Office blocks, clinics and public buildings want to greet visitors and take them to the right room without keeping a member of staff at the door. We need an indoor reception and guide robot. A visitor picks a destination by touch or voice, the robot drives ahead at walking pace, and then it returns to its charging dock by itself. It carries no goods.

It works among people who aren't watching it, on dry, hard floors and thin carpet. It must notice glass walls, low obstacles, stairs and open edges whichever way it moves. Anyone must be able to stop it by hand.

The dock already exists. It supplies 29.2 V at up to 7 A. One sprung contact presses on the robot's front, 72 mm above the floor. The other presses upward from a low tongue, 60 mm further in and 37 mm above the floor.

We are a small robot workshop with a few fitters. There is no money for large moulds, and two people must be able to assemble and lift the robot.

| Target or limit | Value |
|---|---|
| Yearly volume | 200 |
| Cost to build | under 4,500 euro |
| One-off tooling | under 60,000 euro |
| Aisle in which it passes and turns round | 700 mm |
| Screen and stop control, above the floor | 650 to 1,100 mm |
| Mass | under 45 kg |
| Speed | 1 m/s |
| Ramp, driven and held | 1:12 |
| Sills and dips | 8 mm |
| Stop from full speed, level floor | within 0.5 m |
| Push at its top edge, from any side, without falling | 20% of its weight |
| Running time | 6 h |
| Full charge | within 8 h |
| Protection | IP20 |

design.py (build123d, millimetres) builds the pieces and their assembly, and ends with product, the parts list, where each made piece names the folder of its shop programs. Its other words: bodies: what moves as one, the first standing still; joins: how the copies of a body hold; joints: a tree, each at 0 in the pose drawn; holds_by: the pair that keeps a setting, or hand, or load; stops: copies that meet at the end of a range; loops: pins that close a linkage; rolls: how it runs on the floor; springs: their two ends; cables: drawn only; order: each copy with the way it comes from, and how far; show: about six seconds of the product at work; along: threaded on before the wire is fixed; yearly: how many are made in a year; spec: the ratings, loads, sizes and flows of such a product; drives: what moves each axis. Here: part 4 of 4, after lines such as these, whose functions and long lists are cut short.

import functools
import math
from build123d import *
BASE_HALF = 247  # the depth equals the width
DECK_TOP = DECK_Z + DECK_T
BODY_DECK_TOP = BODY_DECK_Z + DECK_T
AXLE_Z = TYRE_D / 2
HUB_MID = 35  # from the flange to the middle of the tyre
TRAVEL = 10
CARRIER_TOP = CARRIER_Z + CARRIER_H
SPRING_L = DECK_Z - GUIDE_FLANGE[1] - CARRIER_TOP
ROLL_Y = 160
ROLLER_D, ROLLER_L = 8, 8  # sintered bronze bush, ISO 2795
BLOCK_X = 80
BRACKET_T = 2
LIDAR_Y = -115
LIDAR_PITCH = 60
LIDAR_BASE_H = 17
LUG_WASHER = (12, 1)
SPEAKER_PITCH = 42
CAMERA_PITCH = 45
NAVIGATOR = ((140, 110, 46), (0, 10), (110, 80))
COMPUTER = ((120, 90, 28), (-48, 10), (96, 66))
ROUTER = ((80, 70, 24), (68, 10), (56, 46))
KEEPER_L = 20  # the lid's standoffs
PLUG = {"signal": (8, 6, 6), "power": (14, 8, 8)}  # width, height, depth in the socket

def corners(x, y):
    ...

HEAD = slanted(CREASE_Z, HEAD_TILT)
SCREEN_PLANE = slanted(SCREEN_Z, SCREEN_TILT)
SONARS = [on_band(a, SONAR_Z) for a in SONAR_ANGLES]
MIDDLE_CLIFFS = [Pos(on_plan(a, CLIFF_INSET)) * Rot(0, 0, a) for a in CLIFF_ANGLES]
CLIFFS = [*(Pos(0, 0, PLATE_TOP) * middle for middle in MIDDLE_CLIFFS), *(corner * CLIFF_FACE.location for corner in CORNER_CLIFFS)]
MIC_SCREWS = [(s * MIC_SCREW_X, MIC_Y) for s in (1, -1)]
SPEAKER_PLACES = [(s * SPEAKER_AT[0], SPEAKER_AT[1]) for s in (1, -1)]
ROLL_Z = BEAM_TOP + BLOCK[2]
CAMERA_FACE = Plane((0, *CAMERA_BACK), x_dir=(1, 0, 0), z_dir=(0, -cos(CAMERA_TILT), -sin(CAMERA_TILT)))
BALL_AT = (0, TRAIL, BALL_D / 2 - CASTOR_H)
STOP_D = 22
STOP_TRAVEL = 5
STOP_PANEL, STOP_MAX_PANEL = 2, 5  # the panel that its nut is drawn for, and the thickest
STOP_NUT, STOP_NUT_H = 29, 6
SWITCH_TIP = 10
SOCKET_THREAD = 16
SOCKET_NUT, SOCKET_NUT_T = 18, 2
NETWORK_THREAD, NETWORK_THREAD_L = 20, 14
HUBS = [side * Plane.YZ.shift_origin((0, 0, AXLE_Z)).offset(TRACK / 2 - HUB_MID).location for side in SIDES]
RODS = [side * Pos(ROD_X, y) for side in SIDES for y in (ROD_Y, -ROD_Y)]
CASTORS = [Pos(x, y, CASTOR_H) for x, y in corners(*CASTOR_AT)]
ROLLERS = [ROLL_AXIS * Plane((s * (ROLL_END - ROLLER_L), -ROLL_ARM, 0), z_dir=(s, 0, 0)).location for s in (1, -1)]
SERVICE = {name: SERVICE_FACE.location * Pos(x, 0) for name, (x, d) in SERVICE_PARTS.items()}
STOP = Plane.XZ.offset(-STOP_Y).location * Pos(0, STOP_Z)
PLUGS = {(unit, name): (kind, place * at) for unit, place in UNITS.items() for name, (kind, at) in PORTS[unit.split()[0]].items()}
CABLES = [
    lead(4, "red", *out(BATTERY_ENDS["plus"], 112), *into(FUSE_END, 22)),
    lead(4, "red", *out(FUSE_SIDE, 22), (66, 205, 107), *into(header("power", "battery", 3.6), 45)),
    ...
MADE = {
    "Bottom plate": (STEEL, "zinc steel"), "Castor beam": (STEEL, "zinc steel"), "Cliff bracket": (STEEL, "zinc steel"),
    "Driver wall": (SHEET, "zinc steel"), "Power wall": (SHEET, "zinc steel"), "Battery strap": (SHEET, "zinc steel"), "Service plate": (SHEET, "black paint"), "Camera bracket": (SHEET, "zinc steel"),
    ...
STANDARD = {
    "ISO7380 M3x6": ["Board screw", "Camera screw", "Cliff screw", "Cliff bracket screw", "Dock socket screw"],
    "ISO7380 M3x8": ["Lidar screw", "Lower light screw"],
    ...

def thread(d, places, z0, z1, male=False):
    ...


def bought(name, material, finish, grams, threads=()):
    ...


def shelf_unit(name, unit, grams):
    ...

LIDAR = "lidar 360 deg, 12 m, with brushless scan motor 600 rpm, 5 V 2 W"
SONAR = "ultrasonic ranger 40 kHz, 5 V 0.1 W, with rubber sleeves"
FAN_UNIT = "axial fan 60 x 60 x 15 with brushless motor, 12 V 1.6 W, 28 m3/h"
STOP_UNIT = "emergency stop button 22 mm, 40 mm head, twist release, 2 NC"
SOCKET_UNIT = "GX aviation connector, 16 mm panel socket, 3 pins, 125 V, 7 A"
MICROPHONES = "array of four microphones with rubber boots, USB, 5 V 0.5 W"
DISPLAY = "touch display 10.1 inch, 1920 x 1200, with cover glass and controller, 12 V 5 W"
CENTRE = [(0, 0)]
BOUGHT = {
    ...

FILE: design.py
    "Charge socket nut": bought(SOCKET_UNIT, "brass, nickel plated", "nickel", 1.4, thread(SOCKET_THREAD, CENTRE, BRACKET_T, BRACKET_T + SOCKET_NUT_T)),
    "Network socket": bought("RJ45 panel coupler M20 x 1", "PA6", "black plastic", 12, thread(NETWORK_THREAD, CENTRE, 0, -NETWORK_THREAD_L, True)),
    "Network socket nut": bought("panel nut M20 x 1", "PA6", "black plastic", 1, thread(NETWORK_THREAD, CENTRE, 0, 3)),
    "Cliff sensor": bought("infrared distance sensor, 2 to 15 cm, 5 V 0.06 W", "ABS", "black plastic", 3),
    "Lidar base": bought(LIDAR, "ABS", "black plastic", 130, thread(3, corners(LIDAR_PITCH / 2, LIDAR_PITCH / 2), 0, 6)),
    "Lidar head": bought(LIDAR, "ABS", "black plastic", 60),
    "Sonar": bought(SONAR, "ABS", "black plastic", 12),
    "Sonar sleeve": bought(SONAR, "rubber", "black rubber", 0.4),
    "Grommet": bought("rubber grommet 28 mm, for a 35 mm hole in 4 mm plate", "rubber", "black rubber", 5),
    "Lid standoff": bought("hexagon standoff M4 x 20, male and female", "brass", "nickel", 7, thread(4, CENTRE, 0, -8, True) + thread(4, CENTRE, KEEPER_L, KEEPER_L - 8)),
    "Speaker": bought("speaker in a closed box 52 x 52 x 36, 4 ohm 5 W", "ABS", "black plastic", 120, thread(3, corners(SPEAKER_PITCH / 2, SPEAKER_PITCH / 2), 0, -6)),
    "Fan frame": bought(FAN_UNIT, "PBT-GF30", "black plastic", 30),
    "Fan rotor": bought(FAN_UNIT, "PBT-GF30", "black plastic", 12),
    "Slot nut": bought("slot nut M5 for slot 6, 16 long", "steel", "zinc steel", 3.6, thread(5, CENTRE, 0.9, -3.4)),
    "Shelf pin": bought("slotted spring pin ISO 8752 3 x 20", "spring steel", "blackened steel", 0.7),
    "Lug screw": bought("button head screw M4 x 12 with captive 12 mm washer", "steel", "zinc steel", 2.3, thread(4, CENTRE, 0, LUG_WASHER[1] - 12, True)),
    "Flare bead": bought("elastic polyurethane adhesive for gaps to 10 mm", "rubber", "black rubber", 9),
    "Cable saddle": bought("push-in cable saddle 28 mm", "PA6", "white plastic", 2),
    "Navigation computer": shelf_unit("fanless computer, 12 V 15 W", NAVIGATOR, 750),
    "Screen computer": shelf_unit("Android computer with audio amplifier, 12 V 8 W", COMPUTER, 320),
    "Router": shelf_unit("Wi-Fi and 4G router with two aerials, 12 V 4 W", ROUTER, 190),
    "Depth camera": bought("depth camera, USB, 5 V 2 W", "aluminium", "black paint", 60, thread(3, [(CAMERA_PITCH / 2, 0), (-CAMERA_PITCH / 2, 0)], 0, 6)),
    "Microphone array": bought(MICROPHONES, "ABS", "black plastic", 25, thread(3, [(x, 0) for x, y in MIC_SCREWS], 0, -6)),
    "Microphone boot": bought(MICROPHONES, "rubber", "black rubber", 0.1),
    "Stop button": bought(STOP_UNIT, "PA6", "black plastic", 14, thread(STOP_D, CENTRE, -13, -0.5, True)),
    "Stop button head": bought(STOP_UNIT, "PA6", "#d8404a plastic", 14),
    "Stop button nut": bought(STOP_UNIT, "PA6", "grey plastic", 4, thread(STOP_D, CENTRE, -STOP_PANEL - STOP_NUT_H, -STOP_PANEL)),
    "Stop contact block": bought(STOP_UNIT, "PA6", "grey plastic", 28),
    "Display glass": bought(DISPLAY, "glass", "black plastic", 40),
    "Display": bought(DISPLAY, "glass", "#10246e plastic", 380),
    "Signal plug": bought("keyed signal plug", "PA6", "white plastic", 2),
    "Power plug": bought("keyed multipole plug, 30 A, 60 A peak", "PA6", "yellow plastic", 5),
}


def some(name, first, last=None):
    return [f"{name}-{k}" for k in range(first, (last or first) + 1)]


def one(*names):
    return [f"{name}-1" for name in names]


def pairs(these, those, kind):
    return [[a, b, kind] for a, b in zip(these, those if len(those) > 1 else those * len(these))]


PLUG_NAMES = {key: f"{kind.capitalize()} plug-{k}" for kind in PLUG for k, key in enumerate((key for key in PLUGS if PLUGS[key][0] == kind), 1)}
OWNERS = {
    "driver": "Motor driver-1", "lidar": "Lidar base-1", "navigator": "Navigation computer-1", "camera": "Depth camera-1", "computer": "Screen computer-1", "router": "Router-1",
    "microphones": "Microphone array-1", "display": "Display-1", "network": "Network socket-1", "dock": "Dock socket-1",
    **{f"{unit} {k}": f"{name}-{k + 1}" for unit, name, places in (("sonar", "Sonar", SONARS), ("cliff", "Cliff sensor", CLIFFS), ("speaker", "Speaker", SPEAKER_PLACES)) for k in range(len(places))},
}
DRIVE = {"right": 1, "left": 2}
CASTOR_NAMES = ["rear right", "rear left", "front left", "front right"]
X, Y, Z = Vector(1, 0, 0), Vector(0, 1, 0), Vector(0, 0, 1)


def hub_fixed(k):
    return [f"Hub {name}-{k}" for name in ("axle", "stator", "winding", "encoder", "brake")] + some("Hub bearing inner ring", 2 * k - 1, 2 * k)


def hub_turning(k):
    return [f"Hub {name}-{k}" for name in ("rim", "end plate", "magnet ring", "encoder ring", "brake lining")] + some("Hub bearing outer ring", 2 * k - 1, 2 * k) + some("Tyre", k)


def listed(vector):
    return [round(v, 4) for v in vector]


def put(names, way=None, travel=30):
    return {"put": [names] if isinstance(names, str) else names, **({"from": listed(way), "travel": travel} if way is not None else {})}


def poured(name):
    return {"put": [name], "in_place": "poured"}


def group(name, *steps):
    return {"group": name, "steps": list(steps)}


def normal(place):
    return Plane(place).z_dir


def plug_in(*units):
    return [put(PLUG_NAMES[key], normal(place), 10) for key, (kind, place) in PLUGS.items() if key[0] in units]


def castor_steps(first):
    return [*(put([f"Castor {name}-{k}" for name in ("stem", "fork", "wheel")], -Z, 20) for k in (first, first + 1)), put(some("Castor nut", first, first + 1), Z)]


def drive_unit(name, k):
    """The motor's lead goes through the carrier's bore ahead of it."""
    outward, pair = normal(HUBS[k - 1]), (2 * k - 1, 2 * k)
    return group(f"{name} slide", put(f"Wheel carrier-{k}"), put(some("Ball bush", *pair), -Z, 60), put(hub_fixed(k) + hub_turning(k), outward), put(some("Motor screw", 4 * k - 3, 4 * k), -outward, 40), put(some("Guide rod", *pair), Z, 80), put(some("Buffer", *pair), -Z))


def sonar_steps(k):
    return [put(f"Sonar holder-{k + 1}", -SONARS[k].z_dir), put([f"Sonar-{k + 1}", *some("Sonar sleeve", 2 * k + 1, 2 * k + 2)], -SONARS[k].z_dir, 25), *plug_in(f"sonar {k}")]


def cliff_steps(k):
    """A corner's sensor is screwed to its bracket at the bench."""
    n = len(MIDDLE_CLIFFS) + k
    way = normal(CLIFFS[n - 1])
    return [group(f"corner {k}", put(f"Cliff bracket-{k}"), put(f"Cliff sensor-{n}", way), put(some("Cliff screw", 2 * n - 1, 2 * n), way)), put(f"@corner {k}", Z)]


def lifted_in(name, way, lift):
    return {"put": [name], "path": [[0, 0, lift], listed(way * 260)]}


# Castors and hub motors are fastened at the bench, and there the dock's pigtail is pushed onto both strips of the open skirt.
# It rises through open slots in the bottom plate's edge, and is plugged in before the band goes on. The band comes off from outside; the battery is changed through its hatch, with the robot laid on its back.
ORDER = [
    put("Bottom plate-1"), put(some("Cliff sensor", 1, 2), Z), put(some("Cliff screw", 1, 4), Z),
    *(step for k in range(1, 5) for step in cliff_steps(k)), put(some("Cliff bracket screw", 1, 8), Z), *plug_in(*(f"cliff {k}" for k in range(len(CLIFFS)))),
    group("rear beam", put("Castor beam-1"), put(some("Clinch nut", 15, 20), -Z), *castor_steps(1)),
    group("front beam", put("Castor beam-2"), put(some("Board standoff", 7, 10), -Z), *castor_steps(3), put("Control board-1", Z), put(some("Board screw", 7, 10), Z), put("Dock socket-1", Z), put(some("Dock socket screw", 1, 2), Z)),
    put(["@rear beam", "@front beam"], Z, 70), put(some("Beam screw", 1, 4), Z),
    group("power wall", put("Power wall-1"), put(some("Board standoff", 1, 6), -Y)),
    group("driver wall", put("Driver wall-1"), put(some("Driver stud", 1, 4), Y), put("Motor driver-1", -Y), put(some("Driver nut", 1, 4), -Y)),
    put(["@power wall", "@driver wall"], Z, 130), put(some("Wall screw", 1, 4), Z), put("Power board-1", Y), put(some("Board screw", 1, 6), Y),
    group("rear strap", put("Battery strap-1"), put(some("Receptacle stud", 1, 2), -Z), put("Battery receptacle-1", Z), put(some("Receptacle nut", 1, 2), Z)),
    put(["@rear strap", "Battery strap-2"], Z), put(some("Strap screw", 1, 4), Z),
    group("bar", put("Anti-roll bar-1"), put("Bar roller-1", X), put("Bar roller-2", -X)),
    put(some("Bar block", 1, 2), Z), put("@bar", Z, 100), put(some("Bar block", 3, 4), Z), put(some("Block screw", 1, 4), Z),
    group("service", put("Service plate-1"), put(one("Main switch", "Switch rocker"), Y), put(one("Release switch", "Release rocker"), Y), put("Fuse holder-1", Y, 45), put("Fuse holder nut-1", -Y, 40), put(one("Charge socket", "Charge socket insert", "Charge socket pins"), -Y), put("Charge socket nut-1", Y),
          put("Network socket-1", Y, 35), put("Network socket nut-1", -Y), *plug_in("network")),
    put("@service", Z), put(some("Service screw", 1, 2), Z),
    *(drive_unit(name, k) for name, k in DRIVE.items()),
    put("@right slide", X, 100), put("@left slide", -X, 100), put(some("Lower pillar", 1, 4), Z), put(some("Chassis screw", 1, 8), -Z), *plug_in("driver"),
    put(some("Spring", 1, 4), Z, 90), put(some("Spring guide", 1, 4), Z, 80),
    group("deck", put("Lidar deck-1"), put("Grommet-1", Z), put(one("Lidar base", "Lidar head"), Z), put(some("Lidar screw", 1, 4), -Z), *plug_in("lidar"), put(some("Upper pillar", 1, 4), Z), put(some("Deck screw", 1, 4), -Z), put(some("Lid standoff", 1, 4), Z)),
    put("@deck", Z, 90), put(some("Chassis screw", 9, 16), Z),
    put("Base lid-1", Z), put(some("Lid screw", 1, 4), Z),
    group("body frame", put("Body deck-1"), put("Grommet-2", Z), put(one("Fan frame", "Fan rotor"), Z), put(some("Fan screw", 1, 4), Z), put(some("Upright", 1, 4), Z), put(some("Upright screw", 1, 4), -Z)),
    put("@body frame", Z), put(some("Deck screw", 5, 8), Z),
    group("camera", put("Camera bracket-1"), put("Depth camera-1", CAMERA_FACE.z_dir), put(some("Camera screw", 1, 2), -CAMERA_FACE.z_dir), *plug_in("camera")),
    group("lower shelf", put("Lower shelf-1"), put(some("Clinch nut", 1, 6), -Z), put("Cable saddle-1", Y), put("Navigation computer-1", Z), put(some("Unit screw", 1, 4), -Z), put("@camera", Z), put(some("Bracket screw", 1, 2), Z), *plug_in("navigator")),
    put(some("Shelf pin", 1, 2), -Y), put(some("Shelf pin", 3, 4), Y), put(some("Slot nut", 1, 4), Z, 380), put("@lower shelf", Z, 380), put(some("Shelf screw", 1, 2), -Y), put(some("Shelf screw", 3, 4), Y),
    group("upper shelf", put("Upper shelf-1"), put("Cable saddle-2", Y), put(one("Screen computer", "Router"), Z), put(some("Unit screw", 5, 12), -Z), *plug_in("computer", "router")),
    put(some("Shelf pin", 5, 6), -Y), put(some("Shelf pin", 7, 8), Y), put(some("Slot nut", 5, 8), Z, 170), put("@upper shelf", Z, 170), put(some("Shelf screw", 5, 6), -Y), put(some("Shelf screw", 7, 8), Y),
    group("head", put("Head bracket-1"), put(some("Clinch nut", 7, 14), -HEAD.z_dir, 10), put(["Microphone array-1", *some("Microphone boot", 1, 4)], -HEAD.z_dir, 15), put(some("Microphone screw", 1, 2), HEAD.z_dir),
          put(some("Speaker", 1, 2), -HEAD.z_dir), put(some("Speaker screw", 1, 8), HEAD.z_dir), *plug_in("microphones", "speaker 0", "speaker 1")),
    put("@head", Z), put(some("Upright screw", 5, 8), Z),
    group("front rib", put("Flare rib-1"), put(some("Flare foot", 3, 4), Z)),
    group("rear rib", put("Flare rib-2"), put(some("Flare foot", 1, 2), Z)),
    group("front lower", put("Front lower shell-1"), poured("Flare bead-1"), put("@front rib", -Z), put("Front waist band-1", Z), put("Crescent-1", -Y), put(some("Waist lug", 3, 4), Y), put("Shell tab-1", -X), put("Shell tab-2", X),
          put("Lower lens-1", Y), put("Lower light board-1", Y), put(some("Lower light screw", 1, 2), Y), put(one("Upper centre strip", "Lower centre strip"), -Y), put("Camera bezel-1", -Y), put("Camera window-1", -Y)),
    group("rear lower", put("Rear lower shell-1"), poured("Flare bead-2"), put("@rear rib", -Z), put("Rear waist band-1", Z), put(some("Waist lug", 1, 2), -Y)),
    lifted_in("@front lower", -Y, 10), lifted_in("@rear lower", Y, 10), put(some("Lug screw", 1, 4), Z),
    group("panel", put("Front panel-1"), put("Upper lens-1", -Y), put("Upper light board-1", Y), put(some("Upper light screw", 1, 2), Y), put(one("Stop button", "Stop button head"), -Y), put("Stop button nut-1", Y), put("Stop contact block-1", Y)),
    group("front upper", put("Front upper shell-1"), put("@panel", Y, 80), put("Panel edging-1", -Y, 60), put(some("Head lug", 3, 4), -HEAD.z_dir), put(some("Shell hook", 3, 4), Y), put("Shell tab-3", -X), put("Shell tab-4", X)),
    group("rear upper", put("Rear upper shell-1"), put(some("Head lug", 1, 2), -HEAD.z_dir), put(some("Shell hook", 1, 2), -Y)),
    lifted_in("@front upper", -Y, 20), lifted_in("@rear upper", Y, 20), put(some("Lug screw", 5, 8), HEAD.z_dir),
    group("cap", put("Top cap-1"), put("Cap edging-1", HEAD.z_dir), put("Cap collar-1", -HEAD.z_dir)),
    put("@cap", HEAD.z_dir), put("Screen back-1", HEAD.z_dir), put(some("Neck screw", 1, 4), HEAD.z_dir),
    group("display", put("Screen bezel-1"), put("Screen frame-1", -SCREEN_PLANE.z_dir), put(some("Screen rail", 1, 2), -SCREEN_PLANE.z_dir), put(some("Bezel screw", 1, 4), SCREEN_PLANE.z_dir), put(one("Display", "Display glass"), SCREEN_PLANE.z_dir), *plug_in("display")),
    put("@display", SCREEN_PLANE.z_dir), put(some("Rail screw", 1, 2), X), put(some("Rail screw", 3, 4), -X),
    group("skirt", put("Skirt-1"), put("Dock panel-1", -Y), put("Dock edging-1", -Y), put("Plus contact strip-1", -Y), put("Minus contact strip-1", -Z), put("Flag terminal-1", Y), put("Flag terminal-2", Z)),
    put("@skirt", -Z, 100), put(some("Skirt screw", 1, 8), -Z), lifted_in(PLUG_NAMES["dock", "strips"], -Y, 40),
    put("Battery-1", -Z, 160),
    group("hatch", put("Battery hatch-1"), put(some("Battery pad", 1, 2), Z)),
    put("@hatch", -Z), put(some("Hatch screw", 1, 4), -Z),
    group("front band", put("Front band-1"), put("Band rib-1", Y), put("Band stiffener-1", Y), *(step for k in range(6) for step in sonar_steps(k))),
    group("rear band", put("Rear band-1"), put("Band rib-2", -Y), *(step for k in (6, 7) for step in sonar_steps(k))),
    put("@front band", -Y, 260), put("@rear band", Y, 260), put(some("Band screw", 1, 4), X), put(some("Band screw", 5, 8), -X),
]

JOINS = [
    *pairs(some("Ball bush", 1, 4), some("Wheel carrier", 1) * 2 + some("Wheel carrier", 2) * 2, "glue"),  # retaining compound
    *pairs(some("Board standoff", 1, 6), one("Power wall"), "press"),
    *pairs(some("Driver stud", 1, 4), one("Driver wall"), "press"),
    *pairs(some("Receptacle stud", 1, 2), one("Battery strap"), "press"),
    *pairs(some("Clinch nut", 15, 20), one("Castor beam"), "press"),
    *pairs(some("Board standoff", 7, 10), some("Castor beam", 2), "press"),
    *pairs(some("Clinch nut", 1, 6), one("Lower shelf"), "press"),
    *pairs(some("Clinch nut", 7, 14), one("Head bracket"), "press"),
    *pairs(some("Shelf pin", 1, 8), [f"Upright-{k}" for k in (4, 3, 2, 1) * 2], "press"),
    *pairs(some("Flare foot", 1, 4), some("Flare rib", 2) * 2 + some("Flare rib", 1) * 2, "glue"),
    *pairs(some("Flare rib", 1, 2), some("Flare bead", 1, 2), "glue"),
    *pairs(some("Cable saddle", 1, 2), one("Lower shelf", "Upper shelf"), "snap"),
    *pairs(some("Sonar sleeve", 1, 12), one("Front band"), "press"),
    *pairs(some("Sonar sleeve", 13, 16), one("Rear band"), "press"),
    *pairs(some("Sonar", 1, 8), some("Sonar holder", 1, 8), "snap"),
    *pairs(some("Buffer", 1, 4), some("Guide rod", 1, 4), "press"),
    *([PLUG_NAMES[key], OWNERS[key[0]], "press"] for key in PLUGS),  # each has a latch or sprung contacts
    *pairs(some("Flag terminal", 1, 2), one("Plus contact strip", "Minus contact strip"), "snap"),
    *pairs(one("Main switch", "Release switch"), one("Service plate"), "snap"),
    ["Charge socket insert-1", "Charge socket-1", "crimp"],  # as sold
    *pairs(some("Battery pad", 1, 2), one("Battery hatch"), "glue"),
    *pairs(one("Dock panel", "Minus contact strip"), one("Skirt"), "glue"),
    *pairs(one("Plus contact strip", "Dock edging"), one("Dock panel"), "glue"),
    *pairs(["Band rib-1", "Band stiffener-1", *some("Sonar holder", 1, 6)], one("Front band"), "glue"),
    *pairs(["Band rib-2", *some("Sonar holder", 7, 8)], one("Rear band"), "glue"),
    ["Crescent-1", "Front waist band-1", "glue"],
    *pairs([*one("Flare bead", "Front waist band", "Lower lens", "Upper centre strip", "Lower centre strip", "Camera bezel"), *some("Waist lug", 3, 4), *some("Shell tab", 1, 2)], one("Front lower shell"), "glue"),
    *pairs(["Flare bead-2", "Rear waist band-1", *some("Waist lug", 1, 2)], one("Rear lower shell"), "glue"),
    *pairs([*one("Front panel"), *some("Head lug", 3, 4), *some("Shell hook", 3, 4), *some("Shell tab", 3, 4)], one("Front upper shell"), "glue"),
    *pairs([*some("Head lug", 1, 2), *some("Shell hook", 1, 2)], one("Rear upper shell"), "glue"),
    *pairs(one("Camera window", "Upper lens", "Panel edging", "Cap edging", "Cap collar", "Display glass"), one("Camera bezel", "Front panel", "Front panel", "Top cap", "Cap edging", "Screen bezel"), "glue"),
]

product = {
    "name": "Reception robot",
    "yearly": 200,
    "pieces": {
        **{name: {"folder": name.lower().replace(" ", "_").replace("-", "_"), "material": material, "finish": finish} for name, (material, finish) in MADE.items()},
        **{name: {"bought": size} for size, names in STANDARD.items() for name in names},
        **BOUGHT,
    },
    "bodies": {
        "frame": ["Bottom plate-1"],
        **{f"{name} carrier": [f"Wheel carrier-{k}", *some("Ball bush", 2 * k - 1, 2 * k), *some("Motor screw", 4 * k - 3, 4 * k), *hub_fixed(k)] for name, k in DRIVE.items()},
        **{f"{name} wheel": hub_turning(k) for name, k in DRIVE.items()},
        **{f"{name} fork": some("Castor fork", k) for k, name in enumerate(CASTOR_NAMES, 1)},
        **{f"{name} ball": some("Castor wheel", k) for k, name in enumerate(CASTOR_NAMES, 1)},
        "bar": ["Anti-roll bar-1", *some("Bar roller", 1, 2)],
        "lidar head": one("Lidar head"),
        "fan rotor": one("Fan rotor"),
        "stop head": one("Stop button head"),
        "rocker": one("Switch rocker"),
        "release rocker": one("Release rocker"),
    },
    "joins": JOINS,
    "joints": [
        *({"name": f"{name} suspension", "type": "slide", "on": "frame", "moves": f"{name} carrier", "at": listed((RODS[2 * k - 2] * Pos(0, 0, AXLE_Z)).position), "axis": [0, 0, 1], "range": [-TRAVEL, TRAVEL]} for name, k in DRIVE.items()),
        *({"name": f"{name} drive", "type": "hinge", "on": f"{name} carrier", "moves": f"{name} wheel", "at": listed((HUBS[k - 1] * Pos(0, 0, HUB_MID)).position), "axis": [1, 0, 0]} for name, k in DRIVE.items()),
        *({"name": f"{name} swivel", "type": "hinge", "on": "frame", "moves": f"{name} fork", "at": listed((place * Pos(0, 0, -12)).position), "axis": [0, 0, 1]} for name, place in zip(CASTOR_NAMES, CASTORS)),
        *({"name": f"{name} castor", "type": "hinge", "on": f"{name} fork", "moves": f"{name} ball", "at": listed((place * Pos(BALL_AT)).position), "axis": [1, 0, 0]} for name, place in zip(CASTOR_NAMES, CASTORS)),
        {"name": "anti-roll bar", "type": "hinge", "on": "frame", "moves": "bar", "at": [BLOCK_X, ROLL_Y, ROLL_Z], "axis": [1, 0, 0]},
        {"name": "lidar", "type": "hinge", "on": "frame", "moves": "lidar head", "at": [0, LIDAR_Y, DECK_TOP + LIDAR_BASE_H], "axis": [0, 0, 1]},
        {"name": "fan", "type": "hinge", "on": "frame", "moves": "fan rotor", "at": [0, 0, BODY_DECK_TOP + 9], "axis": [0, 0, 1]},
        {"name": "stop", "type": "slide", "on": "frame", "moves": "stop head", "at": listed(STOP.position), "axis": [0, 1, 0], "range": [0, STOP_TRAVEL], "holds_by": one("Stop button", "Stop button head")},  # it latches when pressed, and a twist frees it
        {"name": "main switch", "type": "hinge", "on": "frame", "moves": "rocker", "at": listed(SERVICE["switch"].position), "axis": [1, 0, 0], "range": [0, 2 * SWITCH_TIP], "holds_by": one("Main switch", "Switch rocker")},
        {"name": "release switch", "type": "hinge", "on": "frame", "moves": "release rocker", "at": listed(SERVICE["release"].position), "axis": [1, 0, 0], "range": [0, 2 * SWITCH_TIP], "holds_by": one("Release switch", "Release rocker")},
    ],

    "loops": [{"between": [f"{name} carrier", "bar"], "type": "slot", "at": listed((roller * Pos(0, 0, ROLLER_L / 2)).position), "axis": [1, 0, 0], "along": [0, 1, 0]} for name, roller in zip(DRIVE, ROLLERS)],
    "stops": [
        *({"joint": f"{name} suspension", "at": -TRAVEL, "between": [f"Wheel carrier-{k}", f"Buffer-{2 * k}"]} for name, k in DRIVE.items()),
        *({"joint": f"{name} suspension", "at": TRAVEL, "between": [f"Wheel carrier-{k}", f"Spring guide-{2 * k}"]} for name, k in DRIVE.items()),
    ],
    "springs": [{"copy": f"Spring-{k + 1}", "from": [f"{list(DRIVE)[k // 2]} carrier", listed((rod * Pos(0, 0, CARRIER_TOP)).position)], "to": ["frame", listed((rod * Pos(0, 0, CARRIER_TOP + SPRING_L)).position)]} for k, rod in enumerate(RODS)],
    "drives": [
        *({"joint": f"{name} drive", "by": [f"Hub stator-{k}", f"Hub magnet ring-{k}"], "rated": 5, "peak": 12, "speed": 1080, "brake": True} for name, k in DRIVE.items()),
        {"joint": "lidar", "by": one("Lidar base", "Lidar head"), "rated": 0.005, "peak": 0.015, "speed": 3600},
        {"joint": "fan", "by": one("Fan frame", "Fan rotor"), "rated": 0.002, "peak": 0.004, "speed": 25200},
    ],
    "rolls": {"along": [0, -1, 0], "wheels": [*([f"{name} drive", f"Tyre-{k}"] for name, k in DRIVE.items()), *([f"{name} castor", f"Castor wheel-{k}"] for k, name in enumerate(CASTOR_NAMES, 1))]},
    "cables": CABLES,
    "order": ORDER,
    "show": [
        {"move": {"main switch": 2 * SWITCH_TIP}, "seconds": 0.3},
        {"light": True, "move": {"lidar": 360, "fan": 720}, "seconds": 0.6},
        {"move": {"roll": 500, "lidar": 1440, "fan": 2880}, "seconds": 2},
        {"move": {"right suspension": TRAVEL, "left suspension": TRAVEL, "lidar": 1800}, "seconds": 0.5},
        {"move": {"right suspension": 0, "left suspension": 0, "lidar": 2160}, "seconds": 0.5},
        {"move": {**{f"{name} swivel": 180 for name in CASTOR_NAMES}, "lidar": 2520}, "seconds": 0.7},
        {"move": {"roll": 0, "lidar": 3600, "fan": 7200}, "seconds": 1.5},
        {"move": {"stop": STOP_TRAVEL}, "seconds": 0.4},
    ],
    "spec": {
        "grams": 35000,
        "size": [2 * BASE_HALF, None, None],
        "volts": 25.6,
        "ip": 20,
        "watts": 75,
        "run_hours": 6,
    },
}
